**Product**
A tethered ankle exoskeleton emulator: a pair of worn units, one for each leg. The motor and controller stay in the laboratory's existing cabinet.

**Who needs it and why**
Gait researchers want to try out ways of assisting push-off on a walking person before anyone builds a portable device.

**Targets, each leg**
- Assists toes-down: 120 N m at every step, 180 N m at peak, up to 300 deg/s
- Range from quiet standing: 45 deg toes-down, 30 deg toes-up
- With the drive slack, it lifts the toes in swing
- Measures the ankle's angle to 0.1 deg, and the rope's pull at the leg
- A drive fault can't force the ankle past 45 deg toes-down, and the torque-off loop opens before that
- At most 2 kg, with the shoe
- At most 480 mm above the floor, without tether and cable, so the knee is free
- Toward the other leg, at most 115 mm from the foot's midline

**Must fit**
- A US men's size 10 running shoe, with 35 deg of heel rise as its sole bends
- The existing Bowden tether: 3 mm rope, 8 mm conduit, 1,500 N, 200 mm of travel, 0.85 m/s
- The controller's moulded 15-pin D-sub cable (screws 33.3 mm apart): 5 V, 0.1 A
- The drive's separate torque-off loop: 24 V, 20 mA

**Use**
- Indoors on treadmills, with sweat and daily strapping on and off
- Rated torque is a fatigue load; the peak is occasional

**Volume and maker**
- 20 pairs a year
- A small machine shop. It has no fibre composites, and the volume won't pay for moulds.

# The design

**How long a lever the tether allows**

The tether settles the main dimension. At 1,500 N, 180 N m needs an arm of at least 180 / 1,500 = 120 mm. At 300 deg/s (5.24 rad/s), 0.85 m/s of rope allows at most 0.85 / 5.24 = 162 mm. A pulley on the ankle would need that 120 mm as its radius. The leg leaves it room only at the side, where it would pull the pivot askew and clear the floor by just 6 mm. So I use a lever behind the heel, with the rope pulling it up.

The heel rod sits 150 mm behind the ankle axis and 42.5 mm below it, a radius of 156 mm. The conduit's mouth is on the shank frame, 151.5 mm behind the axis and 146 mm above it. The rope's arm is then about 150 mm in standing and 126 mm at full toes-up, where 120 N m takes 950 N and 180 N m takes 1,430 N. The rope travels 261.3 - 71.7 = 190 mm. Right at the 45 deg stop the arm drops to about 117 mm, and I come back to that below.

**Where the torque goes into the leg**

The conduit presses on the shank frame as hard as the rope pulls on the foot frame, so nothing lifts the leg. The wearer feels a couple. The shin strap, 274 mm above the ankle, takes 120 / 0.274 = 440 N. The toe pins lie 0.09 m below the ankle and about 0.205 m ahead of the pull under the heel, so in standing the toes take about (120 + 440 × 0.09) / 0.205 = 780 N, and the heel is lifted with the same force. Near full toes-down the strap's pull also lifts the foot frame at the ankle, and the heel's share grows to (120 + 330 × 0.09 + 290 × 0.174) / 0.205 = 980 N.

A frame on one side only would be lighter. But the rope pulls on the midline, 86 mm from a side pivot, and 950 N would tilt that pivot with 82 N m. I put a strut and a pivot on each side.

Under the heel, a stiff crossbar hung from both sides would bend with roughly 490 N × 65 mm = 32 N m. A 2.5 mm rope carries the same load in tension and lets the heel settle. It runs through a nylon tube in a heel plate that spreads the 980 N over about 2,200 mm² of foam, 0.45 MPa.

At the front, a 22 mm plate crosses the sole under the toes, and the toe struts hinge on 4 mm pins between its lugs. A 2 mm rubber tread under the whole plate passes the struts' thrust straight to the floor.

**Metal where fibre would be natural**

Composite leaves would have been light, and would have put a spring in series with the rope. This shop can't make them, so struts, leaves, hubs and yoke are 7075-T6. I allow 250 MPa for machined, painted faces loaded from zero at each step, and 180 MPa for anodised ones. That is why the struts, leaves and yoke are painted.

- Heel leaf: 475 N at the rod, 103.5 mm behind the hub's tail, on a section 16 × 10 mm: 184 MPa. At 8 mm it would be 288. From that crest it tapers to 6 mm.
- Shank strut: the strap, at 44 deg, also pulls each strut inward with 220 × tan 44° = 210 N. Just above the yoke the strut is 21 × 7 mm and sees about 125 MPa from both bendings. At 5 mm it would see about 220, before any rise at holes.
- Heel rod: 950 N × 172 mm / 4 = 41 N m on 111 mm³ gives at most 370 MPa, for the load is spread a little. That rules aluminium out, so it is quenched and tempered 42CrMo4 tube.

The toe strut bolts to the hub with two M5 screws. Friction under them holds about 1 kN each, against an estimated 2.4 kN. A 7 mm steel sleeve round each bolt therefore carries the shear, 2,400 / 16.4 = 146 MPa, and the bolts only clamp.

**The pivot and what it measures**

Each shank strut ends in a fork astride the hub. Two flanged ball bearings, 8 × 19 × 6 mm, stand 20 mm apart to resist tilting. The axle is 0.6 mm shorter than the stack, so its end screw clamps the inner rings, hub and spacer. The outer axle carries an optical encoder of 5,000 counts, 0.072 deg each. A 2.2 kN load cell stands on a block that swivels on the heel rod, so the taut rope keeps it in line.

Encoder and sensor box go on the outer side of each leg. On the inner side the yoke screws' heads reach furthest, 97 + 1 + 5 = 103 mm.

**The end of travel**

Two bars hang from the yoke, and the heel rod meets them at 45 deg. A ledge on each bar bears under the yoke, so the screws don't take the blow in shear. A lever switch opens the torque-off loop 3.2 deg earlier, which is 11 ms at full speed. The rod then has 7.6 mm still to go and would crush a fixed switch, so the switch rides on a sprung slide with 8 mm of travel.

This also settles the short arm at the stop. Where the switch opens, the arm is still 129 mm. Only beyond that would 180 N m ask more than 1,500 N, and there the torque-off loop is already open.

Toes-up needs no stop, because a rope can't push; the wearer's own ankle ends that motion. A latex band on each side pulls the toes up: 2 × 11.5 N × 62 mm = 1.4 N m in standing.

**Making twenty pairs**

The main metal parts of both frames are milled or turned from stock. The toe struts are laser-cut oversize and then milled all round, since a laser edge would not hold the fatigue limit. The yoke is one piece, milled while bolted down through its waste core. The treads, the heel cushion and the toe clamp are laser-cut. The sensor box, its lid and the switch slide are sintered in nylon powder, which needs no mould. Bearings, load cell, encoder, switch, terminals, shoe and tether are bought.

**Leads**

The load cell's lead crosses from foot to shank close to the ankle axis. It bows out over the leaf, because the cell leans 57 deg back at full toes-down. The torque-off loop crosses the breakout board on tracks of its own.

**Assembly and service**

The pivots are built first, and their bearings' compound cures with the axle screw tight. The open straps are threaded through the loose struts and then bar-tacked. The struts go on the yoke, then pivots, heel rod, toe struts, sensors and box, and then the shoe, on two toe pins. Bands, conduit, ropes and the controller's cable come last. The conduit's holder drops into the yoke under a thumb screw. The yoke's boss is a closed ring, so taking the tether off means untying the rope's knot.

**Check against the brief**

- 120 N m at every step: torque met up to the switch point, with at most about 950 of 1,500 N in the rope; the life isn't shown. Holes apart, the hub's front fillet is the tightest aluminium spot, an estimated 147 MPa of 180. The stress rise at the struts' top yoke screws must be worked out before release. Fatigue is to be tested.
- 180 N m peak: at the leg the rope needs 1,430 N up to the switch point; the last 3 deg are missed, and I have to ask the buyer whether torque is needed there. Friction in the conduit adds to the pull at the drive's end, and may take only 5%. Bends usually take more, so the peak isn't shown near full toes-up, nor near the switch point, where it needs 1,400 N. Unless the 1,500 N hold at the leg, the arm there must grow; then the peak is to be tested. I estimate a static factor of only 1.2 on the most loaded bearing.
- 300 deg/s: met at steady pull, 5.24 × 0.156 = 0.82 of 0.85 m/s. That leaves little for the rope's stretch while torque builds, so it is to be tested under load.
- Range 45 and 30 deg: met; drive torque ends at about 42 deg.
- Toe lift in swing: 1.4 N m in standing, less toward toes-up; to be tested in walking.
- Angle and pull: angle resolution met, 0.072 deg; for accuracy, the zero setting and the frames' flex are still to be worked out. The load cell covers the peak and is to be calibrated.
- Fault protection: geometry met at nominal size, 42 and 45 deg. The bars' length still needs a tolerance; the blow on the bars is to be calculated from the drive's inertia, and tested.
- 2 kg a leg: I budgeted 1.44 kg with the tether's ends. The aluminium sections bring my estimate to about 1.65 kg, still inside; to be weighed.
- Height 480 mm: met, 126 + 310 = 436 mm.
- Inner side 115 mm: met, 103 mm.
- Shoe and heel rise: met in geometry; the bonds in the sole are to be tested.
- Tether: the ankle's range takes 190 of the 200 mm. Whether the other 10 mm cover the rope's stretch and slack is to be calculated once the tether's length is known, and tested.
- Controller cable and loop: cable met; encoder and bridge draw 84 of 100 mA. The loop needs two free cores in that cable, which the buyer has yet to confirm, and a switch whose contacts are rated down to 20 mA.
- Sweat: to be tested. Only the bearings' shields seal the joint, and their steel rusts, so it needs a proper seal.
- Daily strapping: not shown; the tapes' wear is to be tested.
- 20 pairs, no composites, no moulds: met.

The trade-off I accept is stiff leaves, so the rope is nearly the only spring in the force loop. Still open are the strut tops, which I expect to move 7 to 9 mm inward at 120 N m. If they reach the calf at 180 N m, the yoke's arms must be stiffer.

design.py (build123d, millimetres) builds the pieces and their assembly, and ends with product, the parts list, where each made piece names the folder of its shop programs. Part 1 of 3:

FILE: design.py
"""Tethered ankle exoskeleton emulator, a left and a right unit.

A Bowden rope from an off-board actuator lifts the heel rod, and so turns the foot frame toes-down against the shank frame.
Each unit is measured from the middle of its ankle axis: x toward the heel, z up, y across.
"""

import functools
import math
from bisect import bisect
from itertools import accumulate

from build123d import *


# Stance and ranges
ankle_height = 126
foot_pitch = 3  # the heel leaves rise by this much when the shoe stands flat
neutral_lean = foot_pitch  # forward lean of the shank struts in quiet standing, square to the leaves
right_at, right_toe_out, right_lean = (50, 235), 15, 6
plantarflexion, dorsiflexion = 45, 30
heel_rise = 35  # as far as the sole bends

# Across the unit
half_width = 97
side_y = 86  # middle of hub and heel leaf
plate_t = 4
strut_y = half_width - plate_t / 2
web_t = 4
toe_strut_y = side_y + (web_t + plate_t) / 2

# Holes, threads and fits
lead_in, end_chamfer = 0.3, 0.5
running_play, journal_play = 0.04, 0.08  # the carrier's thin bushes close by 0.03 when pressed, and the rod bends in them
toe_bush_grip, bush_grip, bearing_slip = 0.03, 0.04, 0.02
drill_point = 118
thread_run = 1.5  # a blind hole goes this far past its thread
clear = {2: 2.2, 2.5: 2.9, 3: 3.4, 4: 4.5, 5: 5.3}  # ISO 273 medium; M2 fine, and M5 too, for the yoke's screws bear in shear
pitch = {2: 0.4, 2.5: 0.45, 3: 0.5, 4: 0.7, 5: 0.8, 6: 1}
washer = {4: (4.3, 9, 0.8), 5: (5.3, 10, 1)}  # ISO 7089: bore, outside, thickness

# Shank strut
strut_foot, strut_top = 27, 310
strut_half, strut_waist, strut_head = 13, 10.5, 14.5
strap_slot_w, strap_slot, strap_slot_r = 10, (244, 305), 3  # its lower end is a half circle
strut_foot_t, strut_mid_t, strut_slot_t, strut_top_t = 5, 7, 6, 3  # it swells inward from the fork's top to past the slot's lower end, against the shin strap's pull
strut_rise, strut_fall = (47, 105), (200, strap_slot[0] + strap_slot_w / 2)
upper_eyelet, ear_step, ear_span = (-16.5, 210), -11.5, (190, 230)
ear_r, eyelet_d, eyelet_bore, eyelet_rim_d, eyelet_rim_t = 6.5, 4, 3.2, 6.2, 0.7
eyelet_hole, eyelet_roll_d = 4.1, 5.6
fork_screws = [(x, 37) for x in (-7.5, 7.5)]
yoke_screws = [(0, z) for z in (151, 172, 193)]
box_screws = [(0, z) for z in (110, 130)]

# Toe strut
toe_pin_at = (-174, -91)
toe_end_r = 6.5
lower_eyelet = (-64, -2)
hub_bolts = [(-31.5, 0.5), (-31.5, -19)]
sleeve_d, sleeve_l = 7, web_t + plate_t - 0.2  # a dowel sleeve round each bolt, in H7 holes of both plates
sleeve_flange_d, sleeve_flange_t = 10, 1
toe_pocket = [(-163.5, -89, 3.2), (-86, -52.5, 8), (-79, -43.5, 10), (-43, -30.5, 5), (-43, -5, 5), (-69, -9, 6), (-74, -20.5, 25), (-167, -82.5, 3.2)]
toe_pocket_depth = 2.5
instep_slot_at, instep_slope = (-54.5, -45), 20
instep_slot_l, instep_bar = 49, 8
toe_bush_d, toe_flange_d, toe_flange_t, toe_bush_l = 6, 12, 0.5, 1.9  # seat and length
toe_pin_d, toe_pin_head, toe_pin_head_t, toe_pin_key, toe_pin_socket = 4, 5.5, 1.5, 2, 1.5
toe_thread, toe_thread_l, toe_neck_d, toe_neck_l, toe_pilot = 3, 5, 2.3, 1, 1.5
toe_cone = (toe_pin_d - toe_thread) / 2 / math.tan(math.radians(drill_point / 2))

# Toe plate
toe_plate_w, toe_plate_t, toe_plate_drop, toe_plate_tilt, toe_plate_r = 22, 4, 9.5, 12, 2
inner_lug_t, lug_r, lug_play = 6, 4, 0.2  # the inner lug's thickness
lug_gap = plate_t + 2 * (toe_flange_t + lug_play)
lug_t = half_width - toe_strut_y - lug_gap / 2
inner_lug_y = toe_strut_y - lug_gap / 2  # its outer face
toe_seat_y = inner_lug_y - toe_pilot - toe_cone  # where the thread begins
toe_pin_l = round(half_width - toe_seat_y + 0.1, 1)
tread_t = 2  # rubber soling under the whole plate, level with the sole's toe spring
clamp_l, clamp_t, clamp_r, clamp_screw_y = 48, 1.5, 5, 15  # a strip under the insole clamps the sole to the plate
standoff_d, standoff_l = 4.2, 6  # M3 self-clinching
clamp_z = standoff_l - clamp_t - toe_plate_drop

# Heel leaf, hub and rope anchor
leaf_w, leaf_top, leaf_x = 16, -32.5, (-9, 156)
leaf_t, leaf_seat_end, leaf_taper_end = 8, 32, 120
leaf_crest_t, leaf_tip_t = 10, 6
leaf_screw_x, anchor_x = -3, 16
hub_tail, hub_tail_r, hub_flange_top, hub_fillet = 46.5, 1.5, -24, 5
hub_runout_x = leaf_x[0] - hub_fillet  # the flange's front blends into the web, whose lower edge is pulled at each step
hub_boss_d, hub_w = 10.4, 7  # bears on the inner rings only
hub_threads = [(4, leaf_screw_x, 7.5), (5, anchor_x, 8.7)]  # size, place, depth
hub_pockets, hub_pocket_w, hub_pocket_depth, hub_pocket_r = [(1.5, 10), (22, 41)], 12, 7, 3.2  # in the face that the leaf covers
anchor_w, anchor_t, anchor_toe, anchor_fillet = 10, 4.5, 8, 2.2
anchor_eye, anchor_r, anchor_hole, anchor_mouth = (11, -7), 4.5, 3.5, 6

# Ankle pivot: two flanged ball bearings F698ZZ on a stub axle, 20 apart against the frames' tilting moment
axle_d, bearing_d, bearing_w, bearing_race = 8, 19, 6, 11.5
bearing_flange_d, bearing_flange_t = 22, 1.5
spacer_l = 7
bearing_bore = bearing_d + bearing_slip  # H7; the outer rings are bonded in, and cure with the axle's screw tight
bearing_float = 0.4  # under the inner bearing's flange: only the outer bearing's is seated
bearing_face, inner_face = hub_w / 2 + bearing_w, -hub_w / 2 - spacer_l - bearing_w  # from the middle of the hub
bearing_seat, fork_back = bearing_face - bearing_flange_t, inner_face + bearing_flange_t + bearing_float
fork_gap, fork_gap_r, fork_throat = (-10.3, 3.7), 3.5, 23
fork_shoulder, fork_top, fork_tongue = strut_foot, 45, 6
fork_face = half_width - side_y
fork_recess_d, fork_corner, fork_cheek = 22.6, 4, 28
fork_hole_at, fork_hole_d = (0, 17.5), 7  # lightens the cheeks
strut_seat = fork_face - strut_foot_t
axle_head_d, axle_head_t, axle_thread_l, axle_hole_l = 10.4, 1.5, 11, 19
axle_l = bearing_face - inner_face - 0.6  # short of the stack at any tolerance, so that the screw clamps it
stub_d, stub_l, stub_flat, stub_flat_l = 6, 14.5, 0.5, 9
axle_slot_w, axle_slot_depth = 1.5, 1

# Heel rod, carrier and load cell
rod_at = (150, -42.5)
rod_half, rod_d, journal_d, journal_half, taper_half = 93, 10, 11.5, 20, 50
rod_bore, rod_nut_d, rod_nut_l = 8, 7.7, 12  # steel tube 12 x 2, with a barrel nut in each end
carrier_w, carrier_l, carrier_top, carrier_under = 17.5, 12, 15.5, 9.5
bush_d, bush_flange_d, bush_flange_t, bush_l = 13.5, 16, 1, 5.5  # seat and length
collar_d, collar_l, collar_play = 14, 4, 0.1
cell_d, cell_t, cell_z, cell_stud, cell_studs = 19, 5.5, 20.5, 6, (11, 7.5)
cell_sleeve_d, cell_sleeve_l, cell_sleeve_angle = 3.2, 28, 28
eye_d, eye_waist_d, eye_waist_l, eye_l, eye_thread_l = 10, 9, 8, 21, 9
eye_hole, eye_mouth, eye_hole_at = 4, 5.6, 16
rope_d, knot_at, knot_r = 3, 18, 4  # the knot is tied close above the eye's hole, and stays 9 short of the conduit's mouth at the stop
eye_z = cell_z + cell_t

# Yoke and conduit holder
yoke_z, yoke_crest = (141, 160), 200
yoke_front, yoke_knee, yoke_back, yoke_rear_half = -7, 126, 153, 55
yoke_pad_t, yoke_arm_t, yoke_knee_t, yoke_bridge_t = 6, 8.5, 12, 16  # arms and bridge are thickened inward, for the shin strap's pull closes them
yoke_pad_end, yoke_arm_x = 20.5, 55
yoke_half = half_width - strut_mid_t
arm_slope = (yoke_half - yoke_rear_half) / (yoke_knee - strut_half)
yoke_boss_w, yoke_boss_end, yoke_boss_fillet = 22, 161, 4
bridge_pocket_y, bridge_pocket_w, bridge_pocket_depth = (12, 46), 9, 16.5  # a pocket from below on each side of the boss
pad_holes, pad_hole_d = [(0, (a[1] + b[1]) / 2) for a, b in zip(yoke_screws, yoke_screws[1:])], 9
conduit_x, conduit_d, rope_way = 151.5, 8, 4.2
spigot_d, spigot_l = 10, 14
mouth_z = yoke_z[1] - spigot_l
holder_d, holder_l, holder_flange_d, holder_flange_t = 16, 41, 18, 2.5
cap_l, cap_gap, cap_seat, cap_screw_y, cap_zs = 8, 0.5, 2.5, 6, (7, 37)
cap_hole_d, cap_recess_d = 2.2, 4.2
rope_flare, rope_flare_r = 1, 30  # a bell mouth, on which the running rope bends at any angle of the ankle
rope_flare_l = math.sqrt(rope_flare_r ** 2 - (rope_flare_r - rope_flare) ** 2)
thumb_z, thumb_l, thumb_head_d, thumb_head_t = 154, 10, 12, 5

# Stop bars and limit switch (subminiature, 19.8 x 10.2 x 6.4)
bar_x, bar_w, bar_t, bar_top = 136.5, 14, 3.5, 151
ledge_w, ledge_h = 2.5, 4
bar_screws = [(x, 146) for x in (-3.5, 3.5)]
bar_thread_l = 6
stop_turn = math.radians(plantarflexion + foot_pitch - neutral_lean)
bar_bottom = round(rod_at[0] * math.sin(stop_turn) + rod_at[1] * math.cos(stop_turn) + rod_d / 2, 2)
switch_l, switch_h, switch_t, switch_foot, switch_pitch, switch_hole = 19.8, 10.2, 6.4, 2.9, 9.5, 2.35
switch_z = bar_bottom + 1.5  # the rod opens the switch 7.6 (3.2 deg) before it meets the bars, and then carries it along on its slide
lever_hinge, lever_l, lever_w, lever_lift = (-8.6, 7.6), 16, 3.6, 12.5
switch_tags, switch_tag_l = (-8, 0.8, 8), 6.4

# The switch's slide: a sleeve on the outer bar, pressed down by a spring in the bar's window
slide_wall, slide_face_t, slide_play, slide_travel, slide_finger_t = 1.4, 4, 0.2, 8, 2.4
slide_face = bar_t + slide_play + slide_face_t
slide_bottom, slide_pin_z, slide_step = switch_z - 3.5, switch_z + 6, switch_z + 9
slide_pin_d, slide_pin_l, slide_pin_wall, slide_pin_slit = 2, 10, 0.4, 0.24  # spring pin ISO 8752: 2.3 across when free, so it grips a sintered hole without glue
slide_insert_d, slide_insert_l = 3, 4
blade_slot_w, blade_slot = 1.6, (slide_pin_z + 3.5, slide_pin_z + 9)  # narrower than the spring: a blade lifts the coils through it while the pin goes in
spring_d, spring_wire, spring_coils, spring_l, spring_free = 3.4, 0.4, 20, 20, 24  # 1.7 N at rest against the lever's 0.7, and 5.2 N at the end
window_w, window_r = 5, 1
window_z = (slide_pin_z - slide_pin_d / 2, slide_pin_z + slide_pin_d / 2 + spring_l)

# Optical kit encoder, size E5
encoder_r, encoder_top, encoder_t = 15.5, 32, 16
encoder_screws = [(x, 20) for x in (-10.5, 10.5)]
base_t, base_hole, base_post_d, base_post_h = 2.5, 11, 5, 7
base_screws = [(x, 0) for x in (-19.05 / 2, 19.05 / 2)]  # the E5's two-hole circle
pilot_d, pilot_l = 12.7, 1.3  # for the aligning shoulder of the E5's base, option A
adapter_t, adapter_r, adapter_top, adapter_screws = 3, 12, 22, [(x, 17.5) for x in (-6.5, 6.5)]
sunk_head_d = 6.72  # ISO 10642 M3
encoder_y = half_width + adapter_t
encoder_plug_w, encoder_plug_t, encoder_plug_y, encoder_plug_z = 14, 5.4, (24, 41), 10.7
encoder_wire_xs = [-5, -3, -1, 1, 3, 5]
disc_screw_d, disc_screw_l, disc_screw_z = 2.5, 3, 6

# Sensor box, measured from the middle of its top
box_y, box_top = 116, 141.5  # the lid lifts off past the yoke screws' heads
box_w, box_t, box_h, box_wall, box_r, lid_t = 50, 25, 55.5, 1.6, 4, 4
box_play = 0.2
label_w, label_z, label_depth = 38, (-52, -9), 0.3
lid_lug_x, lid_lug_w, lid_lug_h, lid_screw_z = 16.2, 5.4, 7.5, -8.5
insert_d, insert_l = 4, 4  # M3 heat-set
board_t, board_off = 1.6, 6.3  # its top lies this far from the D-sub's axis
board_half, board_tab, board_ys = 22.7, 13.2, (-52.5, -12, -4.5)
dsub_screws, dsub_flange, dsub_flange_t = 33.3, (39.2, 12.5), 0.8  # DA-15, IEC 60807-3
dsub_back, dsub_nose, dsub_pitch, dsub_row = (25.4, 10.7, 4.1), (24.6, 7.9, 6.2), 2.77, 2.84
dsub_pins = [((3.5 - k) * dsub_pitch, -12.24) for k in range(8)] + [((3 - k) * dsub_pitch, -12.24 + dsub_row) for k in range(7)]
post_af, post_h = 4.8, 5.8
hood_w, hood_t, hood_z, hood_neck, hood_top = 43, 16, (10, 37.5), 47.5, 62
terminal_pitch, terminal_x, terminal_z = 3.5, 20.3, -30  # flanged plug-in terminals of the MC 1,5 size
front_ways, rear_ways = 7, 9
header_ears, header_y, header_h, plug_l, plug_h, plug_wire_z = 10.3, (-1.2, 8), 7.25, 9.7, 11.1, 3.5

# Straps: the loop round a strut's bar, a lead, a knee, a slant and the crown; the tail lies on the crown over an angle
strap_t, strap_lap, strap_hem, strap_gap = 1.2, 16, 4, 0.1
loops_t, hooks_t = 0.8, 0.7  # the two halves of the hook-and-loop tape, as closed
tape_t, tape_start, tape_end = loops_t + hooks_t, 17, 2  # the loops begin past the bar tacks, and end so far short of the other strut's fold
seam_w, seam_t, seam_edges, bar_tacks = 0.8, 0.3, (2.5, 6), (9.5, 12, 14.5)
leg_strap = dict(half=half_width - strut_slot_t / 2, strut_t=strut_slot_t, lead=9.5, knee_r=4, angle=44, crown_r=110)
instep_strap = dict(half=toe_strut_y, strut_t=plate_t, lead=instep_bar, knee_r=3.5, angle=66, crown_r=60)
shin_tail, calf_tail, instep_tail = 74, 35, 40
shin_hooks, calf_hooks, instep_hooks = 140, 60, 50  # lengths of the hook tabs at the tails' ends
leg_strap_w, shin_z, calf_z, instep_w = 50, 274, 277, 38
pad_t, leg_pad_w, leg_pad_angle, instep_pad_angle = 5, 56, 88, 46  # the pads' inner faces

# Return bands
hook_wire, hook_w, hook_l, hook_corner, hook_tip = 1.5, 8.5, 22, 2.25, 6.5
band_w, band_t, band_r = 3, 1.5, 1  # as stretched to twice its length: 11.5 N each, 1.4 N m from the two

# Tie mounts
mount_w, mount_t, mount_bridge, mount_h = 13, 1, (5, 7), 3.2
tie_w, tie_t, tie_room = 2.5, 0.9, (6.2, 3)
hub_mount, encoder_mount, strut_mount_z, yoke_mount, bar_mount_z = (23, -8), (0, -3), 73, (28, 155), 135

# Running shoe, US men's 10, left: x, outer and inner edge, bottom, top, fullness, widest line
sole_rows = [(-202, -49, 47, 6, 38, 5, 23), (-135, -60, 53, 3, 34, 5, 15), (-100, -63, 55, 0, 33, 5, 12), (-65, -60, 51, 0, 34, 5, 12),
             (-35, -50, 44, 1, 37, 5, 13), (-5, -44, 42, 1, 40, 5, 14), (25, -47, 46, 0, 41, 5, 13), (102, -49, 48, 1, 42, 5, 14)]
upper_rows = [(-199, -45, 43, 0, 50, 2.8, 21), (-135, -56, 49, 0, 59, 2.8, 18), (-100, -59, 51, 0, 75, 2.5, 18), (-65, -56, 47, 0, 96, 2.4, 19),
              (-35, -46, 41, 0, 114, 2.6, 23), (-5, -40, 38, 0, 127, 3, 26), (25, -41, 40, 0, 134, 3, 27), (98, -42, 41, 0, 128, 3, 28)]
sole_ends, upper_ends = (42, 48), (39, 44)  # lengths of the round toe and heel
welt_line = [(-210, 36), (-172, 28), (-135, 24), (-100, 23), (-65, 24), (-35, 28), (-5, 31), (50, 32), (110, 33)]
footbed_line = [(-210, 33), (-172, 24), (-135, 17), (-100, 14), (-65, 14), (-35, 17), (-5, 22), (50, 26), (110, 27)]
collar_line = [(-44, 122), (-22, 103), (0, 86), (28, 79), (58, 90), (82, 104), (110, 108)]
footbed_plan = [(-192, 0), (-172, -32), (-135, -50), (-100, -54), (-65, -51), (-35, -41), (-5, -35), (50, -37), (80, -27), (92, 0), (80, 26), (50, 36), (-5, 33), (-35, 36), (-65, 42), (-100, 46), (-135, 44), (-172, 30)]
laces = [(-104, 74.8), (-96, 79), (-88, 83.5)]
lace_d, lace_half, lace_droop = 3.5, 20, 1.8
upper_wall = 2
cord_d, cord_xs, cord_z, cord_lean = 1.6, (-94, -77, -58, -39, -20), (30, 50), 18  # the lacing's cords on each side
crease, flex_grooves, flex_groove = (4.5, 7, 0.8), (-118, -68, -20, 86), 3  # the crease under the welt: from, to, depth
outsole_seam_z, outsole_seam_w = 7, 1  # round the heel, from the second flex groove
vent_l, vent_w = 4.5, 2
toe_vent_at, toe_vent_pitch, toe_vent_rows, toe_vent_end = (-176, -3), (8, 6.5), 5, -119  # the foremost; each row beside it begins half a pitch further back
heel_vent_starts, heel_vent_pitch, heel_vent_count, heel_vent_slope = [(40, 74), (47, 72)], 8.5, 4, 28

heel_rope_d, heel_knot_r = 2.5, 3.2
tube_at, tube_d, tube_wall, tube_half, tube_turn = (45, 9), 5, 1, 43.5, (60, 6.5)
heel_plate_w, heel_plate_half, heel_plate_t, heel_plate_r = 26, 42, 1.2, 4
keel_w, keel_half, keel_z, keel_fillet = 10, 47, (-3, 6.5), 2.2  # its fins stand 0.5 below the tube
cushion_t, cushion_l, cushion_r = 3, 84, 1  # foam and tread close the sole's slot under the keel

BASE = (Align.CENTER, Align.CENTER, Align.MIN)
HANG = (Align.CENTER, Align.CENTER, Align.MAX)


# Sketches and paths

def polar(centre, radius, angle):
    return centre[0] + radius * math.cos(math.radians(angle)), centre[1] + radius * math.sin(math.radians(angle))


def outline(corners, plane=Plane.XY):
    """A polygon; a third number rounds its corner."""
    with BuildSketch(plane) as sketch:
        Polygon(*[c[:2] for c in corners], align=None)
        for x, y, radius in (c for c in corners if len(c) == 3):
            fillet(sketch.vertices().sort_by_distance((x, y, 0))[0], radius)
    return sketch.sketch


def rims(piece, d):
    """The round edges of a diameter, in their order along z."""
    return list(piece.edges().filter_by(GeomType.CIRCLE).filter_by(lambda edge: abs(edge.radius - d / 2) < 0.001).sort_by(Axis.Z))


def mouths(piece, d):
    """The first and the last edge of a bore along z."""
    return [rims(piece, d)[k] for k in (0, -1)]


def both_halves(corners):
    """The corners of one half, and their mirror image in x."""
    return corners + [(-x, *rest) for x, *rest in reversed(corners)]


def walk(start, heading, steps, aside=0.0):
    """Lines (a length) and arcs (angle to the left, radius), followed at a distance to their left."""
    here, edges = polar(start, aside, heading + 90), []
    for step in steps:
        if isinstance(step, tuple):
            angle, radius = step[0], math.copysign(step[1], step[0]) - aside
            centre = polar(here, radius, heading + 90)
            middle, there = (polar(centre, radius, heading - 90 + angle * f) for f in (0.5, 1))
            edges.append(Edge.make_three_point_arc(here, middle, there))
            heading += angle
        else:
            there = polar(here, step, heading)
            edges.append(Edge.make_line(here, there))
        here = there
    return edges


def ribbon(start, heading, steps, thickness):
    """The section of a strip that follows the steps."""
    left, right = (walk(start, heading, steps, s * thickness / 2) for s in (1, -1))
    return Face(Wire([*left, *right, Edge.make_line(left[0] @ 0, right[0] @ 0), Edge.make_line(left[-1] @ 1, right[-1] @ 1)]))


def strap_path(half, strut_t, lead, knee_r, angle, crown_r, tail=0):
    """Start, heading and steps of a strap, and the centre of its crown.

    It is bar-tacked round one strut's bar, goes round the other's, and closes on its own back with hook-and-loop tape; a rolled hem ends the tail.
    """
    a, loop_r, fold_r, ply = math.radians(angle), (strut_t + strap_t) / 2, 1.5 * strap_t, strap_t + tape_t
    slant = (half + loop_r - knee_r * (1 - math.cos(a)) - crown_r * math.cos(a)) / math.sin(a)
    corner, shift = (knee_r - fold_r) * math.tan(a / 2), ply / math.sin(2 * a)
    sewn_tab, tab = (lead + corner + 2 * loop_r / math.tan(a) - apart / math.sin(a) for apart in (strap_t + strap_gap, ply))
    tail_slant = slant - shift * math.cos(2 * a)
    under_tail = tail_slant + corner - 2 * loop_r / math.sin(a) + ply / math.tan(a)
    sewn = [strap_lap, (angle, fold_r), sewn_tab, (-180, loop_r), lead, (-angle, knee_r), slant - shift]
    closed = [under_tail, (-angle, fold_r), tab, (180, loop_r), lead, (angle, knee_r), tail_slant, (tail, crown_r + ply), strap_hem, (-180, fold_r), strap_hem]
    start = walk((0, half - loop_r), 0, [sewn_tab, (-angle, fold_r), strap_lap])[-1] @ 1
    centre = polar((lead + (knee_r - crown_r) * math.sin(a) + slant * math.cos(a), 0), -shift, -angle)
    return (start.X, start.Y), 180 - angle, [*sewn, (2 * angle - 180, crown_r), *closed], centre


def back_path(strap, along, lift):
    """Start, heading and steps on a strap's back, so far off its middle: from a place along the sewn slant, over the crown and down the other slant."""
    start, heading, steps, _ = strap_path(**strap)
    knee, (slant, (turn, radius), far_slant) = tuple(walk(start, heading, steps[:6])[-1] @ 1), steps[6:9]
    return polar(polar(knee, along, heading - 180), lift, heading - 90), heading - 180, [slant - along, (turn, radius + lift), far_slant - tape_end]


def tab_path(strap, tail, length):
    """Start, heading and steps of the hook tab under a strap's tail, from the tail's end."""
    radius, end = strap["crown_r"] + (strap_t + hooks_t) / 2 + loops_t, strap["angle"] - 90 + tail
    turn = min(tail, math.degrees(length / radius))
    return polar(strap_path(**strap)[3], radius, end), end - 90, [(-turn, radius)] + [length - math.radians(tail) * radius] * (turn == tail)


def pad_path(strap, angle):
    """Start, heading and steps of the pad that lines a strap's crown."""
    radius = strap["crown_r"] - (strap_t + pad_t) / 2
    return polar(strap_path(**strap)[3], radius, angle / 2), angle / 2 - 90, [(-angle, radius)]


def hook_path():
    """An open link: from the gap in its inner side, round the eyelet, up the outer side and over the band."""
    side = hook_l - hook_corner - hook_w / 2
    return (-hook_w / 2, hook_corner + hook_tip), -90, [hook_tip, (90, hook_corner), hook_w - 2 * hook_corner, (90, hook_corner), side, (180, hook_w / 2), hook_tip]


def tube_path():
    """From one mouth of the heel tube to the other; the first coordinate runs across the shoe."""
    mouth = walk((-tube_half, 0), 180, [(-tube_turn[0], tube_turn[1])])[0] @ 1
    return (mouth.X, mouth.Y), -tube_turn[0], [tube_turn, 2 * tube_half, tube_turn]


def wire_along(path, d, bore=0):
    """A round wire, rope or tube that follows a path."""
    with BuildPart(mode=Mode.PRIVATE) as piece:
        with BuildSketch(Plane(path @ 0, z_dir=path % 0)):
            Circle(d / 2)
            if bore:
                Circle(bore / 2, mode=Mode.SUBTRACT)
        sweep(path=path)
    return piece.part


def section(x, y0, y1, z0, z1, n, mid, half_only):
    """The outline across x: y0 to y1 wide at height mid, z0 to z1 high; n is 2 for an ellipse, 6 for nearly square."""
    y, half, edges = (y0 + y1) / 2, (y1 - y0) / 2, []
    turns = [k * math.pi / 400 for k in range(401)]
    for high in [z1 - mid] if half_only else [z1 - mid, z0 - mid]:
        rise = [abs(math.sin(t)) ** (2 / n) if 0 < k < 400 else 0 for k, t in enumerate(turns)]
        fine = [Vector(x, y + half * math.copysign(abs(math.cos(t)) ** (2 / n), math.cos(t)), mid + high * r) for t, r in zip(turns, rise)]
        run = [0, *accumulate((b - a).length for a, b in zip(fine, fine[1:]))]
        spots = [(bisect(run, s := run[-1] * k / 12) - 1, s) for k in range(1, 12)]
        points = [fine[0], *(fine[i] + (fine[i + 1] - fine[i]) * ((s - run[i]) / (run[i + 1] - run[i])) for i, s in spots), fine[-1]]
        ways = [Vector(0, 0, way * high).normalized() * (run[-1] / 12) for way in (1, -1)]
        edges.append(Edge.make_spline(points, ways, parameters=list(range(13)), scale=False))
    return Wire(edges + [Edge.make_line((x, y0, mid), (x, y1, mid))] * half_only)


def round_end(row, depth, leaning=False):
    """Rows that close an end over its depth, round in plan; in side view it is blunt, or leans in along an ellipse."""
    x, y0, y1, z0, z1, n, mid = row
    y, rows = (y0 + y1) / 2, []
    for f in (0.12, 0.2, 0.3, 0.4, 0.5, 0.6, 0.7, 0.8, 0.87, 0.93, 0.97, 0.99, 1):
        fz = f if leaning else 1 - (1 - f) ** 4 * 1.3
        rows.append((x + depth * (1 - math.sqrt(1 - f * f)), y + (y0 - y) * f, y + (y1 - y) * f, mid + (z0 - mid) * fz, mid + (z1 - mid) * fz, n, mid))
    return rows


def even(rows, count=30):
    """Rows at even steps, on curves that pass through the given ones and never overshoot them."""
    steps = [math.hypot(b[0] - a[0], max(abs(v - u) for u, v in zip(a[1:5], b[1:5]))) for a, b in zip(rows, rows[1:])]
    rates = [[(v - u) / h for u, v in zip(a, b)] for a, b, h in zip(rows, rows[1:], steps)]
    slopes = [rates[0], *([2 * p * q / (p + q) if p * q > 0 else 0 for p, q in zip(a, b)] for a, b in zip(rates, rates[1:])), rates[-1]]
    for i in range(count):
        s, k = i * sum(steps) / (count - 1), 0
        while k < len(steps) - 1 and s > steps[k]:
            s, k = s - steps[k], k + 1
        t, h = s / steps[k], steps[k]
        yield [(1 + 2 * t) * (1 - t) ** 2 * a + t * (1 - t) ** 2 * h * p + t * t * (3 - 2 * t) * b + t * t * (t - 1) * h * q for a, b, p, q in zip(rows[k], rows[k + 1], slopes[k], slopes[k + 1])]


def last(rows, toe, heel, wall=0, half_only=False):
    """A shoe-shaped solid through the rows; with a wall, the room inside it."""
    rows = [(x, y0 + wall, y1 - wall, z0, z1 - wall, n, mid - wall / 3) for x, y0, y1, z0, z1, n, mid in rows]
    front, back = round_end((rows[0][0] + wall, *rows[0][1:]), toe - wall), round_end((rows[-1][0] - wall, *rows[-1][1:]), wall - heel, half_only)
    return Solid.make_loft([section(*row, half_only) for row in even(front + rows[1:-1] + back[::-1])])


# Where the frames stand

def upright(y, x=0, z=0):
    """For a plate that is drawn in side view."""
    return Pos(x, y, z) * Rot(90, 0, 0)


def facing(side, y, x=0, z=0):
    """On a side face: own z points outward on that side, own y up."""
    return Pos(x, side * y, z) * Rot(0, 0, 90 + 90 * side) * Rot(90, 0, 0)


def inward(side, y, x=0, z=0):
    return facing(-side, -y, x, z)


def arm_face(x):
    """How far out the yoke's arm stands at x."""
    return yoke_half - (x - strut_half) * arm_slope


def point(frame, *xyz):
    return [round(v, 3) for v in (frame * Pos(*xyz)).position]


def way(frame, *xyz):
    return [round(v, 5) for v in ((frame * Pos(*xyz)).position - frame.position).normalized()]


class Leg:
    """One unit as it stands: side is -1 if its outer side lies toward -y; lean is the shank's, forward."""

    def __init__(self, index, name, side, at, toe_out, lean):
        self.index, self.name, self.side, self.sides, self.lean = index, name, side, (side, -side), lean
        self.floor = Pos(*at, 0) * Rot(0, 0, -side * toe_out)
        self.ankle = self.floor * Pos(0, 0, ankle_height)
        self.foot = self.ankle * Rot(0, -foot_pitch, 0)
        self.shank = self.ankle * Rot(0, -lean, 0)
        self.toe = self.foot * Pos(toe_pin_at[0], 0, toe_pin_at[1]) * Rot(0, foot_pitch + toe_plate_tilt, 0)
        self.rod = self.foot * Pos(rod_at[0], 0, rod_at[1])
        self.holder = self.shank * Pos(conduit_x, 0, yoke_z[1])
        self.carrier = self.rod * Rot(0, self.rope_angle(0), 0)
        self.cell = self.carrier * Pos(0, 0, cell_z) * Rot(0, 0, side * (90 + cell_sleeve_angle))
        self.box = self.shank * Pos(0, side * box_y, box_top)
        self.board = self.box * upright(board_off + board_t)
        self.headers = [self.board * Pos(s * terminal_x, terminal_z, board_t) * Rot(0, 0, -90 * s) for s in (-1, 1)]
        self.encoder = self.shank * facing(side, encoder_y)
        self.bar = self.shank * facing(side, yoke_rear_half, bar_x)
        self.switch = self.shank * Pos(bar_x, side * (yoke_rear_half + slide_face + switch_t / 2), switch_z) * Rot(-90, 0, 0) * Pos(0, 0, -switch_t / 2)
        sewn_outside = Rot(90 - 90 * side, 0, 0)
        self.instep = self.foot * Pos(instep_slot_at[0], 0, instep_slot_at[1]) * Rot(0, -90 - instep_slope, 0) * Pos(-strap_slot_w / 2 - instep_bar, 0, 0) * sewn_outside
        self.shin = self.shank * Pos(-strap_slot_w / 2, 0, shin_z) * Rot(0, 180, 0) * sewn_outside
        self.calf = self.shank * Pos(strap_slot_w / 2, 0, calf_z) * sewn_outside
        self.mounts = [self.foot * facing(side, side_y + web_t / 2, *hub_mount),
                       self.encoder * Pos(*encoder_mount, encoder_t),
                       self.shank * facing(side, half_width, 0, strut_mount_z),
                       self.shank * facing(side, arm_face(yoke_mount[0]), *yoke_mount) * Rot(0, -side * math.degrees(math.atan(arm_slope)), 0),
                       self.shank * facing(side, yoke_rear_half + bar_t, bar_x, bar_mount_z)]

    def rope_angle(self, ankle):
        """How far the taut rope leans back from the foot frame's upright, with the ankle turned by that much."""
        mouth = (self.rod.inverse() * self.shank * Rot(0, ankle, 0) * Pos(conduit_x, 0, mouth_z)).position
        return math.degrees(math.atan2(mouth.X, mouth.Z))

    def anchor(self, s):
        return self.foot * upright(s * side_y, anchor_x, leaf_top - leaf_t)

    def knot(self, s):
        """In the anchor's eye: own z points outward, own y up."""
        return self.foot * facing(s, side_y, anchor_x + anchor_eye[0], leaf_top - leaf_t + anchor_eye[1])

    def eyelets(self, s):
        return (self.foot * Pos(lower_eyelet[0], s * toe_strut_y, lower_eyelet[1])).position, (self.shank * Pos(upper_eyelet[0], s * strut_y, upper_eyelet[1])).position

    def hook(self, s, upper):
        """A hook hangs in its eyelet, own y toward the other one, own x outward."""
        here, there = self.eyelets(s)[::-1 if upper else 1]
        along, out = (there - here).normalized(), Vector(way(self.floor, 0, s, 0))
        normal = out.cross(along).normalized()
        return Plane(here + along * hook_seat, along.cross(normal), normal).location

    def band_length(self):
        lower, upper = self.eyelets(1)
        return (upper - lower).length - 2 * (hook_seat + hook_l - band_seat)

    def band(self, s):
        return self.hook(s, False) * Pos(0, hook_l - band_seat, 0) * Rot(0, 90, 0)


hook_seat = 0.6  # of the wire, off the middle of its eyelet
band_seat = 0.05  # of the band's bight, inside the wire
legs = [Leg(0, "left", -1, (0, 0), 0, 0), Leg(1, "right", 1, right_at, right_toe_out, right_lean)]


# Frame

def strap_slot_outline():
    with BuildSketch() as sketch:
        add(outline(both_halves([(strap_slot_w / 2, strut_fall[1]), (strap_slot_w / 2, strap_slot[1], strap_slot_r)])))
        with Locations((0, strut_fall[1])):
            Circle(strap_slot_w / 2)
    return sketch.sketch


def shank_strut_outline():
    ex, ez = upper_eyelet
    rear = [(strut_half, strut_foot, 3), (strut_half, yoke_screws[0][1]), (strut_waist, yoke_screws[-1][1]), (strut_waist, 232, 30), (strut_head, 250, 30), (strut_head, strut_top, 6)]
    front = [(-x, *rest) for x, *rest in reversed(rear)]
    ear = [(-strut_waist, ez + 12, 8), (ex - 9.5, ez, ear_r), (-strut_waist, ez - 13, 8)]
    with BuildSketch() as sketch:
        add(outline(rear + front[:3] + ear + front[3:]))
        add(strap_slot_outline(), mode=Mode.SUBTRACT)
    return sketch.sketch


strut_thickness = [(strut_foot, strut_foot_t), (strut_rise[0], strut_foot_t), (strut_rise[1], strut_mid_t), (strut_fall[0], strut_mid_t), (strut_fall[1], strut_slot_t), (strut_top, strut_top_t)]


def make_right_shank_strut():
    with BuildPart() as strut:
        extrude(shank_strut_outline(), amount=strut_mid_t)
        extrude(outline([*strut_thickness, (strut_top, 0), (strut_foot, 0)], Plane.YZ), amount=half_width, both=True, mode=Mode.INTERSECT)
        with Locations((ear_step, ear_span[0], plate_t)):
            Box(half_width, ear_span[1] - ear_span[0], strut_mid_t, align=(Align.MAX, Align.MIN, Align.MIN), mode=Mode.SUBTRACT)
        for d, places in shank_strut_holes:
            with Locations(*places):
                Hole(d / 2)
    return strut.part


def make_left_shank_strut():
    return mirrored(make_right_shank_strut(), Plane.XY)


shank_strut_holes = [(clear[4], fork_screws), (clear[5], yoke_screws), (clear[3], box_screws), (eyelet_hole, [upper_eyelet])]


def toe_strut_blank():
    bar = [polar(polar(instep_slot_at, strap_slot_w / 2 + instep_bar, instep_slope - 90), along, instep_slope) for along in (-25, 33)]
    corners = [polar(toe_pin_at, toe_end_r, -66), (-82, -55.5, 8), (*bar[0], 6), (*bar[1], 13), (-23.5, -22, 30), (-21, 15, 9.5), (-50, -2, 12), (-68, 10, ear_r), (-78, -19.5, 25), polar(toe_pin_at, toe_end_r, 124)]
    with BuildPart() as strut:
        with BuildSketch():
            add(outline(corners))
            with Locations(toe_pin_at):
                Circle(toe_end_r)
            with Locations(instep_slot_at):
                SlotOverall(instep_slot_l, strap_slot_w, rotation=instep_slope, mode=Mode.SUBTRACT)
            for d, places in toe_strut_holes:
                with Locations(*places):
                    Circle(d / 2, mode=Mode.SUBTRACT)
        extrude(amount=plate_t / 2, both=True)
    return strut.part


toe_strut_holes = [(sleeve_d, hub_bolts), (eyelet_hole, [lower_eyelet]), (toe_bush_d, [toe_pin_at])]


def make_right_toe_strut():
    with BuildPart() as strut:
        add(toe_strut_blank())
        extrude(outline(toe_pocket, Plane.XY.offset(plate_t / 2)), amount=toe_pocket_depth, both=True, mode=Mode.SUBTRACT)
        with Locations(*[(x, y, plate_t / 2) for x, y in hub_bolts]):
            CounterSinkHole(sleeve_d / 2, sleeve_d / 2 + lead_in, counter_sink_angle=90)  # H7
    return strut.part


def make_left_toe_strut():
    return mirrored(make_right_toe_strut(), Plane.XY)


def hub_outline():
    (bx, upper), (_, lower) = hub_bolts
    return outline([(bx - 7, upper + 6.5, 6), (bx - 11, lower - 8.5, 9), (leaf_x[0] - 4, leaf_top, 10), (hub_tail, leaf_top, hub_tail_r), (hub_tail, hub_flange_top + 2, 6), (10, 14.5, 10)])


def hub_pocket_outline(front, rear):
    with BuildSketch(Plane.XZ.offset(-leaf_top)) as sketch:
        with Locations(((front + rear) / 2, 0)):
            RectangleRounded(rear - front, hub_pocket_w, hub_pocket_r)
    return sketch.sketch


def make_hub():
    with BuildPart() as hub:
        with BuildSketch(Plane.YZ.offset(hub_runout_x)):
            with BuildLine():
                foot, toe = hub_flange_top + hub_fillet, web_t / 2 + hub_fillet
                Polyline((leaf_top, 0), (leaf_top, leaf_w / 2), (hub_flange_top, leaf_w / 2), (hub_flange_top, toe))
                RadiusArc((hub_flange_top, toe), (foot, web_t / 2), -hub_fillet)
                Polyline((foot, web_t / 2), (foot, 0), (leaf_top, 0))
            make_face()
            mirror(about=Plane.XZ)
        extrude(amount=hub_tail - hub_runout_x)
        with BuildSketch(Plane.XZ):
            with Locations(*[(hub_runout_x, side * (web_t + leaf_w) / 2) for side in (1, -1)]):
                SlotOverall(leaf_w, 2 * hub_fillet, rotation=90)
        extrude(amount=-leaf_top, mode=Mode.SUBTRACT)
        extrude(hub_outline(), amount=leaf_w, both=True, mode=Mode.INTERSECT)
        extrude(hub_outline(), amount=web_t / 2, both=True)
        Cylinder(hub_boss_d / 2, hub_w)
        Hole(axle_d / 2)
        with Locations(*hub_bolts):
            Hole(sleeve_d / 2)  # H7
        for span in hub_pockets:
            extrude(hub_pocket_outline(*span), amount=hub_pocket_depth, both=True, mode=Mode.SUBTRACT)
        for d, x, depth in hub_threads:
            with Locations(Location((x, leaf_top, 0), (90, 0, 0))):
                Hole(d / 2, depth + thread_run)
        chamfer(mouths(hub, axle_d) + rims(hub, sleeve_d), lead_in)
    return hub.part


def fork_outline():
    with BuildSketch() as sketch:
        with Locations((0, fork_top / 2)):
            Rectangle(2 * strut_half, fork_top)
        fillet(sketch.vertices().group_by(Axis.Y)[-1], fork_corner)
        Circle(strut_half)
    return sketch.sketch


def gap_outline(plane):
    """The fork's gap for hub and spacer, seen along the foot."""
    return outline([(-fork_top, fork_gap[0]), (fork_throat, fork_gap[0], fork_gap_r), (fork_throat, fork_gap[1], fork_gap_r), (-fork_top, fork_gap[1])], plane)


def make_fork():
    with BuildPart() as fork:
        extrude(fork_outline().moved(Pos(0, 0, fork_back)), amount=fork_face - fork_back)
        with Locations((0, fork_shoulder, strut_seat)):  # the strut stands on this shoulder
            Box(fork_top, fork_top, fork_face, align=(Align.CENTER, Align.MIN, Align.MIN), mode=Mode.SUBTRACT)
        with Locations((0, fork_cheek, strut_seat - fork_tongue)):
            Box(fork_top, fork_top, fork_top, align=(Align.CENTER, Align.MIN, Align.MAX), mode=Mode.SUBTRACT)
        extrude(gap_outline(Plane.YZ), amount=strut_half, both=True, mode=Mode.SUBTRACT)
        with Locations((0, 0, fork_face)):
            CounterBoreHole(bearing_bore / 2, fork_recess_d / 2, fork_face - bearing_seat)  # both H7
            with Locations(*adapter_screws):
                Hole(1.5, fork_face)  # M3
        with Locations(*fork_screws):
            Hole(2)  # M4
        with Locations(fork_hole_at):
            Hole(fork_hole_d / 2)
        chamfer(mouths(fork, bearing_bore) + mouths(fork, fork_recess_d)[1:], lead_in)
    return fork.part


def adapter_outline():
    with BuildSketch() as sketch:
        add(outline(both_halves([(adapter_r, 0), (adapter_r, adapter_top, 5)])))
        Circle(adapter_r)
    return sketch.sketch


def make_encoder_adapter():
    """Its spigot sits in the fork's bearing recess, and its bore centres the encoder's base."""
    with BuildPart() as adapter:
        extrude(adapter_outline(), amount=adapter_t)
        Cylinder((fork_recess_d - running_play) / 2, pilot_l, align=HANG)
        Hole(pilot_d / 2)  # H7
        chamfer(mouths(adapter, pilot_d)[1], lead_in)
        with Locations(*base_screws):
            Hole(1)  # M2
        with Locations(*[(x, y, adapter_t) for x, y in adapter_screws]):
            CounterSinkHole(clear[3] / 2, sunk_head_d / 2, counter_sink_angle=90)
    return adapter.part


def make_axle_spacer():
    with BuildPart() as spacer:
        Cylinder(hub_boss_d / 2, spacer_l, align=BASE)
        Hole(axle_d / 2)  # H7
        chamfer(mouths(spacer, axle_d)[1], lead_in)
    return spacer.part


def axle_blank():
    with BuildPart() as axle:
        with Locations((0, 0, bearing_face)):
            Cylinder((axle_d - bearing_slip) / 2, axle_l, align=HANG)
            Cylinder(axle_head_d / 2, axle_head_t, align=BASE)
        chamfer(axle.edges().sort_by(Axis.Z)[0], lead_in)
        with Locations((0, 0, bearing_face - axle_l)):
            Cylinder(2.5, axle_thread_l, align=BASE, mode=Mode.SUBTRACT)  # M5
            Cylinder((5 - pitch[5]) / 2, axle_hole_l, align=BASE, mode=Mode.SUBTRACT)
    return axle.part


stub_end = bearing_face + axle_head_t + stub_l


def make_encoder_axle():
    with BuildPart() as axle:
        add(axle_blank())
        with Locations((0, 0, stub_end)):
            Cylinder((stub_d - bearing_slip) / 2, stub_l, align=HANG)
        chamfer(axle.edges().filter_by(GeomType.CIRCLE).sort_by(Axis.Z)[-1], lead_in)
        with Locations((0, stub_flat - stub_d / 2, stub_end)):  # the disc's set screw bears on this flat
            Box(stub_d, stub_d, stub_flat_l, align=(Align.CENTER, Align.MAX, Align.MAX), mode=Mode.SUBTRACT)
    return axle.part


def make_inner_axle():
    with BuildPart() as axle:
        add(axle_blank())
        with Locations((0, 0, bearing_face + axle_head_t)):  # a driver holds it here while its screw is tightened
            Box(2 * axle_head_d, axle_slot_w, axle_slot_depth, align=HANG, mode=Mode.SUBTRACT)
    return axle.part


leaf_underside = [(leaf_x[0], -leaf_t), (leaf_seat_end, -leaf_t), (hub_tail, -leaf_crest_t), (leaf_taper_end, -leaf_tip_t), (leaf_x[1], -leaf_tip_t)]
leaf_holes = [(clear[d], x) for d, x, _ in hub_threads] + [(clear[4], rod_at[0])]


def make_heel_leaf():
    with BuildPart() as leaf:
        extrude(outline([*leaf_underside, (leaf_x[1], 0), (leaf_x[0], 0)], Plane.XZ), amount=leaf_w / 2, both=True)
        with Locations(upright(0, rod_at[0], rod_at[1] - leaf_top)):  # the rope pulls the rod into this seat
            Hole(rod_d / 2)
        for d, x in leaf_holes:
            with Locations((x, 0)):
                Hole(d / 2)
    return leaf.part


def anchor_outline():
    x, y = anchor_eye
    with BuildSketch() as sketch:
        add(outline([(-anchor_toe, 0), (-anchor_toe, -anchor_t, 2), (x - anchor_r, -anchor_t, anchor_fillet), (x - anchor_r, y), (x + anchor_r, y), (x + anchor_r, 0)]))
        with Locations(anchor_eye):
            Circle(anchor_r)
    return sketch.sketch


def make_rope_anchor():
    """The eye for the heel rope, under the leaf's main screw. Leaf and rope pry on that screw with 4.8 kN at the peak torque; 7 N m preload it to 8 kN."""
    with BuildPart() as anchor:
        extrude(anchor_outline(), amount=anchor_w / 2, both=True)
        with Locations(Rot(90, 0, 0)):
            Hole(clear[5] / 2)
        with Locations(*[Location((*anchor_eye, s * anchor_w / 2), (90 - 90 * s, 0, 0)) for s in (-1, 1)]):
            CounterSinkHole(anchor_hole / 2, anchor_mouth / 2, anchor_w / 2, 90)
    return anchor.part


def make_heel_rod():
    """Quenched and tempered tube: the rope bends its middle to 300 to 350 MPa at the rated torque, little over half of what it endures."""
    journal = (journal_d - journal_play) / 2
    half = [(journal_half, journal), (taper_half, rod_d / 2), (rod_half - lead_in, rod_d / 2), (rod_half, rod_d / 2 - lead_in), (rod_half, rod_bore / 2)]
    with BuildPart() as rod:
        revolve(outline(both_halves(half)), Axis.X)
        with Locations(*[(s * side_y, 0) for s in (-1, 1)]):
            Hole(clear[4] / 2)
    return rod.part


def make_rod_nut():
    """A barrel nut, its slotted end flush with the rod's."""
    with BuildPart() as nut:
        Cylinder(rod_nut_d / 2, rod_nut_l, align=HANG)
        chamfer(nut.edges().sort_by(Axis.Z)[0], end_chamfer)
        Box(2 * rod_nut_d, axle_slot_w, axle_slot_depth, align=HANG, mode=Mode.SUBTRACT)
        with Locations(Location((0, 0, side_y - rod_half), (90, 0, 0))):
            Hole(2)  # M4
    return nut.part


def carrier_outline():
    return outline(both_halves([(carrier_w / 2, -carrier_under, 2), (carrier_w / 2, carrier_top, 2)]))


def make_carrier():
    with BuildPart() as carrier:
        extrude(carrier_outline(), amount=carrier_l / 2, both=True)
        Hole(bush_d / 2)  # H7
        chamfer(mouths(carrier, bush_d), lead_in)
        with Locations(Rot(-90, 0, 0)):
            Cylinder(cell_stud / 2, carrier_top, align=BASE, mode=Mode.SUBTRACT)  # M6
    return carrier.part


def flanged_bush(bore, outside, length, flange_d, flange_t):
    with BuildPart() as bush:
        Cylinder(outside / 2, length, align=HANG)
        chamfer(bush.edges().sort_by(Axis.Z)[0], lead_in)
        Cylinder(flange_d / 2, flange_t, align=BASE)
        Hole(bore / 2)  # H7 where something runs in it
        chamfer(mouths(bush, bore), lead_in)
    return bush.part


def make_carrier_bush():
    return flanged_bush(journal_d, bush_d + bush_grip, bush_l, bush_flange_d, bush_flange_t)


def make_toe_bush():
    return flanged_bush(toe_pin_d, toe_bush_d + toe_bush_grip, toe_bush_l, toe_flange_d, toe_flange_t)


def make_dowel_sleeve():
    """Its plain barrel carries the ankle's torque from hub to toe strut, 2.4 kN in shear at the rating; the bolt only clamps. Its flange is the nut's washer."""
    return flanged_bush(clear[5], sleeve_d - bearing_slip, sleeve_l, sleeve_flange_d, sleeve_flange_t)


def make_collar():
    with BuildPart() as collar:
        Cylinder(collar_d / 2, collar_l, align=BASE)
        chamfer(collar.edges().sort_by(Axis.Z)[-1], end_chamfer)
        Hole(journal_d / 2)  # H7
        chamfer(mouths(collar, journal_d)[0], lead_in)
    return collar.part


def make_rope_eye():
    with BuildPart() as eye:
        revolve(outline([(0, 0), (eye_waist_d / 2, 0), (eye_waist_d / 2, eye_waist_l - end_chamfer), (eye_d / 2, eye_waist_l),
                         (eye_d / 2, eye_l - end_chamfer), (eye_d / 2 - end_chamfer, eye_l), (0, eye_l)], Plane.XZ), Axis.Z)
        Cylinder(cell_stud / 2, eye_thread_l + thread_run, align=BASE, mode=Mode.SUBTRACT)  # M6
        with Locations(*[Location((s * eye_d / 2, 0, eye_hole_at), (0, 90 * s, 0)) for s in (-1, 1)]):
            CounterSinkHole(eye_hole / 2, eye_mouth / 2, eye_d / 2, 90)
    return eye.part


def lug_outline(plane):
    """A lug in side view, about the pin: flanks from the plate's edges to a round top."""
    reach = math.hypot(toe_plate_w / 2, toe_plate_drop)
    flank = math.atan2(toe_plate_drop, toe_plate_w / 2) + math.asin(lug_r / reach)
    return outline([(-toe_plate_w / 2, -toe_plate_drop), (toe_plate_w / 2, -toe_plate_drop), (0, lug_r / math.cos(flank), lug_r)], plane)


def toe_plate_plan():
    with BuildSketch() as sketch:
        RectangleRounded(toe_plate_w, 2 * half_width, toe_plate_r)
    return sketch.sketch


clamp_screws = [(0, s * clamp_screw_y) for s in (-1, 1)]


def make_toe_plate():
    with BuildPart() as plate:
        with Locations((0, 0, -toe_plate_drop)):
            Box(toe_plate_w, 2 * half_width, toe_plate_t, align=HANG)
        for s in (-1, 1):
            extrude(lug_outline(Plane.XZ.offset(s * half_width)), amount=-s * lug_t)
            extrude(lug_outline(Plane.XZ.offset(s * inner_lug_y)), amount=-s * inner_lug_t)
        extrude(toe_plate_plan(), amount=toe_plate_w, both=True, mode=Mode.INTERSECT)
        with Locations(*[Location((x, y, -toe_plate_drop - toe_plate_t), (180, 0, 0)) for x, y in clamp_screws]):
            CounterSinkHole(clear[3] / 2, sunk_head_d / 2, counter_sink_angle=90)
        with Locations(*[facing(s, half_width) for s in (-1, 1)]):
            CounterSinkHole(toe_pin_d / 2, toe_pin_d / 2 + lead_in, lug_t + lug_gap + toe_pilot, 90)
        with Locations(*[facing(s, toe_seat_y + toe_cone) for s in (-1, 1)]):
            CounterSinkHole(toe_thread / 2, toe_pin_d / 2, inner_lug_t, drill_point)  # M3
    return plate.part

def make_toe_clamp():
    with BuildPart() as clamp:
        with BuildSketch():
            RectangleRounded(toe_plate_w, clamp_l, clamp_r)
        extrude(amount=clamp_t)
        with Locations(*clamp_screws):
            Hole(standoff_d / 2)
    return clamp.part


def make_toe_tread():
    """Once the shoe's toe is pressed flat, each toe strut's 390 N and the load of the wearer's toes pass through it straight to the floor."""
    with BuildPart() as tread:
        extrude(toe_plate_plan(), amount=tread_t)
    return tread.part


def make_toe_pin():
    """A shoulder screw with a low head. Both lugs carry its shoulder, which seats in the inner one's cone."""
    with BuildPart() as pin:
        Cone(toe_thread / 2, toe_pin_d / 2, toe_cone, align=BASE)
        with Locations((0, 0, toe_cone)):
            Cylinder(toe_pin_d / 2, toe_pin_l - toe_cone, align=BASE)
        Cylinder((toe_pin_d - running_play) / 2, toe_pin_l, align=BASE, mode=Mode.INTERSECT)
        Cylinder(toe_neck_d / 2, toe_neck_l, align=HANG)
        with Locations((0, 0, -toe_neck_l)):
            Cylinder(toe_thread / 2, toe_thread_l - toe_neck_l, align=HANG)  # M3
        with Locations((0, 0, toe_pin_l)):
            Cylinder(toe_pin_head / 2, toe_pin_head_t, align=BASE)
        ends = pin.edges().filter_by(GeomType.CIRCLE).sort_by(Axis.Z)
        chamfer([ends[0], ends[-1]], lead_in)
        with BuildSketch(Plane.XY.offset(toe_pin_l + toe_pin_head_t)):
            RegularPolygon(toe_pin_key / 2, 6, major_radius=False)
        extrude(amount=-toe_pin_socket, mode=Mode.SUBTRACT)
        with Locations((0, 0, toe_pin_l + toe_pin_head_t)):
            Hole(toe_pin_key / 2, toe_pin_socket + 0.5)
    return pin.part


def yoke_plan():
    outer = [(yoke_front, yoke_half), (strut_half, yoke_half, 10), (yoke_knee, yoke_rear_half, 15), (yoke_back, yoke_rear_half, 7),
             (yoke_back, yoke_boss_w / 2, yoke_boss_fillet), (yoke_boss_end, yoke_boss_w / 2, 3.5)]
    bridge, pad = yoke_back - yoke_bridge_t, yoke_half - yoke_pad_t
    inner = [(bridge, arm_face(bridge) - yoke_knee_t, 14), (yoke_arm_x, arm_face(yoke_arm_x) - yoke_arm_t, 100), (yoke_pad_end, pad, 20), (yoke_front, pad)]
    flip = lambda corners: [(x, -y, *r) for x, y, *r in reversed(corners)]
    return outline(outer + flip(outer) + flip(inner) + inner)


def yoke_side():
    return outline([(yoke_front - 1, yoke_z[0]), (yoke_boss_end + 1, yoke_z[0]), (yoke_boss_end + 1, yoke_z[1]), (68, yoke_z[1], 70), (strut_half, yoke_crest, 15), (yoke_front - 1, yoke_crest)], Plane.XZ)


def bridge_pocket_outline(side):
    with BuildSketch(Plane.XY.offset(yoke_z[0])) as sketch:
        with Locations((yoke_back - yoke_bridge_t / 2, side * sum(bridge_pocket_y) / 2)):
            SlotOverall(bridge_pocket_y[1] - bridge_pocket_y[0], bridge_pocket_w, rotation=90)
    return sketch.sketch


def make_yoke():
    with BuildPart() as yoke:
        extrude(yoke_plan(), amount=yoke_crest + 1)
        extrude(yoke_side(), amount=half_width, both=True, mode=Mode.INTERSECT)
        with Locations((conduit_x, 0, yoke_z[1])):
            CounterSinkHole(spigot_d / 2, spigot_d / 2 + lead_in, counter_sink_angle=90)  # H7
        with Locations(Location((yoke_boss_end, 0, thumb_z), (0, 90, 0))):
            Cylinder(1.5, yoke_boss_end - conduit_x, align=HANG, mode=Mode.SUBTRACT)  # M3
        for s in (-1, 1):
            extrude(bridge_pocket_outline(s), amount=bridge_pocket_depth, mode=Mode.SUBTRACT)
            with Locations(*[facing(s, yoke_half, x, z) for x, z in yoke_screws]):
                Hole(2.5, 10)  # M5
            with Locations(*[facing(s, yoke_half, x, z) for x, z in pad_holes]):
                Hole(pad_hole_d / 2, 10)
            with Locations(*[facing(s, yoke_rear_half, bar_x + x, z) for x, z in bar_screws]):
                Hole(1.25, bar_thread_l + thread_run)  # M2.5
    return yoke.part


switch_screws = [(s * switch_pitch / 2, switch_z) for s in (-1, 1)]
spare_holes = [(x, z + 7) for x, z in switch_screws]  # M2, in the inner bar


def stop_bar_outline():
    with BuildSketch() as sketch:
        with Locations((0, (bar_top + bar_bottom) / 2)):
            RectangleRounded(bar_w, bar_top - bar_bottom, 1)
    return sketch.sketch


def window_outline():
    with BuildSketch() as sketch:
        with Locations((0, sum(window_z) / 2)):
            RectangleRounded(window_w, window_z[1] - window_z[0], window_r)
    return sketch.sketch


def bar_blank():
    with BuildPart() as bar:
        extrude(stop_bar_outline(), amount=bar_t)
        with Locations((0, yoke_z[0] - ledge_h / 2, 0)):  # bears under the yoke, and takes the rod's blow off the screws
            Box(bar_w, ledge_h, ledge_w, align=HANG)
        with Locations(*bar_screws):
            Hole(clear[2.5] / 2)
    return bar.part


def make_stop_bar():
    with BuildPart() as bar:
        add(bar_blank())
        with Locations(*spare_holes):
            Hole(1)
    return bar.part


def make_switch_bar():
    with BuildPart() as bar:
        add(bar_blank())
        extrude(window_outline(), amount=bar_t, mode=Mode.SUBTRACT)
    return bar.part


def make_switch_slide():
    """Its cross pin rests on the lower end of the bar's window; its finger meets the bar's ledge at the end of the travel."""
    back, width, length = -slide_play - slide_wall, bar_w + 2 * slide_play, window_z[1] - slide_bottom
    rising = (Align.CENTER, Align.MIN, Align.MIN)
    with BuildPart() as slide:
        with Locations((0, slide_bottom, back)):
            Box(width + 2 * slide_wall, length, slide_face - back, align=rising)
        with Locations((0, slide_step, slide_face - slide_face_t + slide_wall)):
            Box(2 * width, length, slide_face_t, align=rising, mode=Mode.SUBTRACT)
        chamfer(slide.edges().filter_by(Axis.Y), end_chamfer)
        with Locations((0, slide_step, -slide_play - slide_finger_t)):
            Box(bar_w, yoke_z[0] - ledge_h - slide_travel - slide_step, slide_finger_t, align=rising)
        with Locations((0, slide_bottom, -slide_play)):
            Box(width, length, bar_t + 2 * slide_play, align=rising, mode=Mode.SUBTRACT)
        with Locations((0, slide_pin_z)):
            Hole(slide_pin_d / 2)
        with BuildSketch(Plane.XY.offset(bar_t)):
            with Locations((0, sum(blade_slot) / 2)):
                SlotOverall(blade_slot[1] - blade_slot[0], blade_slot_w, rotation=90)
        extrude(amount=slide_face, mode=Mode.SUBTRACT)
        with Locations(*[(x, y, slide_face) for x, y in switch_screws]):
            Hole(slide_insert_d / 2, slide_face_t)
    return slide.part


def make_slide_spring():
    return make_ring(spring_d - 2 * spring_wire, spring_d, spring_l)


def make_conduit_holder():
    spigot = (spigot_d - running_play) / 2
    wall = [(rope_way / 2 + rope_flare, -spigot_l), (spigot - end_chamfer, -spigot_l), (spigot, end_chamfer - spigot_l), (spigot, 0), (holder_flange_d / 2, 0), (holder_flange_d / 2, holder_flange_t),
            (holder_d / 2, holder_flange_t), (holder_d / 2, holder_l), (conduit_d / 2, holder_l), (conduit_d / 2, holder_flange_t), (rope_way / 2, holder_flange_t), (rope_way / 2, rope_flare_l - spigot_l)]
    with BuildPart() as holder:
        with BuildSketch(Plane.XZ):
            with BuildLine():
                Polyline(*wall)
                RadiusArc(wall[0], wall[-1], rope_flare_r)
            make_face()
        revolve(axis=Axis.Z)
        with Locations((-cap_gap, 0, holder_flange_t)):
            Box(20, 20, holder_l, align=(Align.MIN, Align.CENTER, Align.MIN), mode=Mode.SUBTRACT)
        with Locations(*[Location((0, s * cap_screw_y, z), (0, 90, 0)) for s in (-1, 1) for z in cap_zs]):
            Hole(1, holder_d)  # M2
    return holder.part


def make_conduit_cap():
    with BuildPart() as cap:
        with BuildSketch():
            Circle(holder_d / 2)
            Circle(conduit_d / 2, mode=Mode.SUBTRACT)
            with Locations((cap_gap, 0)):
                Rectangle(20, 20, align=(Align.MIN, Align.CENTER), mode=Mode.INTERSECT)
        extrude(amount=cap_l / 2, both=True)
        with Locations(*[Location((cap_seat, s * cap_screw_y, 0), (0, 90, 0)) for s in (-1, 1)]):
            Cylinder(cap_hole_d / 2, holder_d, mode=Mode.SUBTRACT)
            Cylinder(cap_recess_d / 2, holder_d, align=BASE, mode=Mode.SUBTRACT)
    return cap.part


def heel_plate_plan():
    with BuildSketch() as sketch:
        RectangleRounded(heel_plate_w, 2 * heel_plate_half, heel_plate_r)
        Rectangle(keel_w, 2 * keel_half)
        fillet([sketch.vertices().sort_by_distance((x * keel_w / 2, y * heel_plate_half, 0))[0] for x in (-1, 1) for y in (-1, 1)], keel_fillet)
    return sketch.sketch


def make_heel_plate():
    path = walk(*tube_path()[:2], [tube_turn, 2 * tube_half, (90, tube_turn[1])])[1:]
    path = Wire([path[1].mirror(Plane.YZ), *path])
    with BuildPart() as plate:
        extrude(heel_plate_plan().moved(Pos(0, 0, keel_z[1])), amount=-heel_plate_t)
        with Locations((0, 0, keel_z[0])):
            Box(keel_w, 2 * keel_half, keel_z[1] - keel_z[0], align=BASE)
        add(wire_along(Plane.YZ * path, tube_d), mode=Mode.SUBTRACT)  # the groove turns up at each end, and backs the tube where the rope bends
        with BuildSketch(Plane.YZ):
            with Locations((0, -tube_d)):
                Rectangle(2 * (tube_half + tube_turn[1]), tube_d + tube_turn[1], align=(Align.CENTER, Align.MIN))
            with Locations((0, tube_turn[1])):
                SlotCenterToCenter(2 * tube_half, 2 * tube_turn[1], mode=Mode.SUBTRACT)
        extrude(amount=tube_d / 2, both=True, mode=Mode.SUBTRACT)
    return plate.part


def slot_strip(thickness):
    with BuildPart() as piece:
        with BuildSketch():
            RectangleRounded(keel_w, cushion_l, cushion_r)
        extrude(amount=thickness)
    return piece.part


def make_heel_cushion():
    return slot_strip(cushion_t)


def make_heel_tread():
    return slot_strip(tread_t)


def make_hook():
    return wire_along(Wire(walk(*hook_path())), hook_wire)


# Straps and pads

def strip(path, thickness, width):
    with BuildPart() as piece:
        extrude(ribbon(*path[:3], thickness), amount=width / 2, both=True)
    return piece.part


strips = {"shin strap": (strap_path(**leg_strap, tail=shin_tail), strap_t, leg_strap_w),
          "calf strap": (strap_path(**leg_strap, tail=calf_tail), strap_t, leg_strap_w),
          "instep strap": (strap_path(**instep_strap, tail=instep_tail), strap_t, instep_w),
          "leg pad": (pad_path(leg_strap, leg_pad_angle), pad_t, leg_pad_w),
          "instep pad": (pad_path(instep_strap, instep_pad_angle), pad_t, instep_w)}


def make_shin_strap():
    return strip(*strips["shin strap"])


def make_calf_strap():
    return strip(*strips["calf strap"])


def make_instep_strap():
    return strip(*strips["instep strap"])


def make_leg_pad():
    return strip(*strips["leg pad"])


def make_instep_pad():
    return strip(*strips["instep pad"])


def make_tape(strap, width):
    """Loop tape along the whole back, so that the hook tab holds wherever the tail lands."""
    return strip(back_path(strap, tape_start, (strap_t + loops_t) / 2), loops_t, width)


def make_hook_tab(strap, tail, length, width):
    return strip(tab_path(strap, tail, length), hooks_t, width)
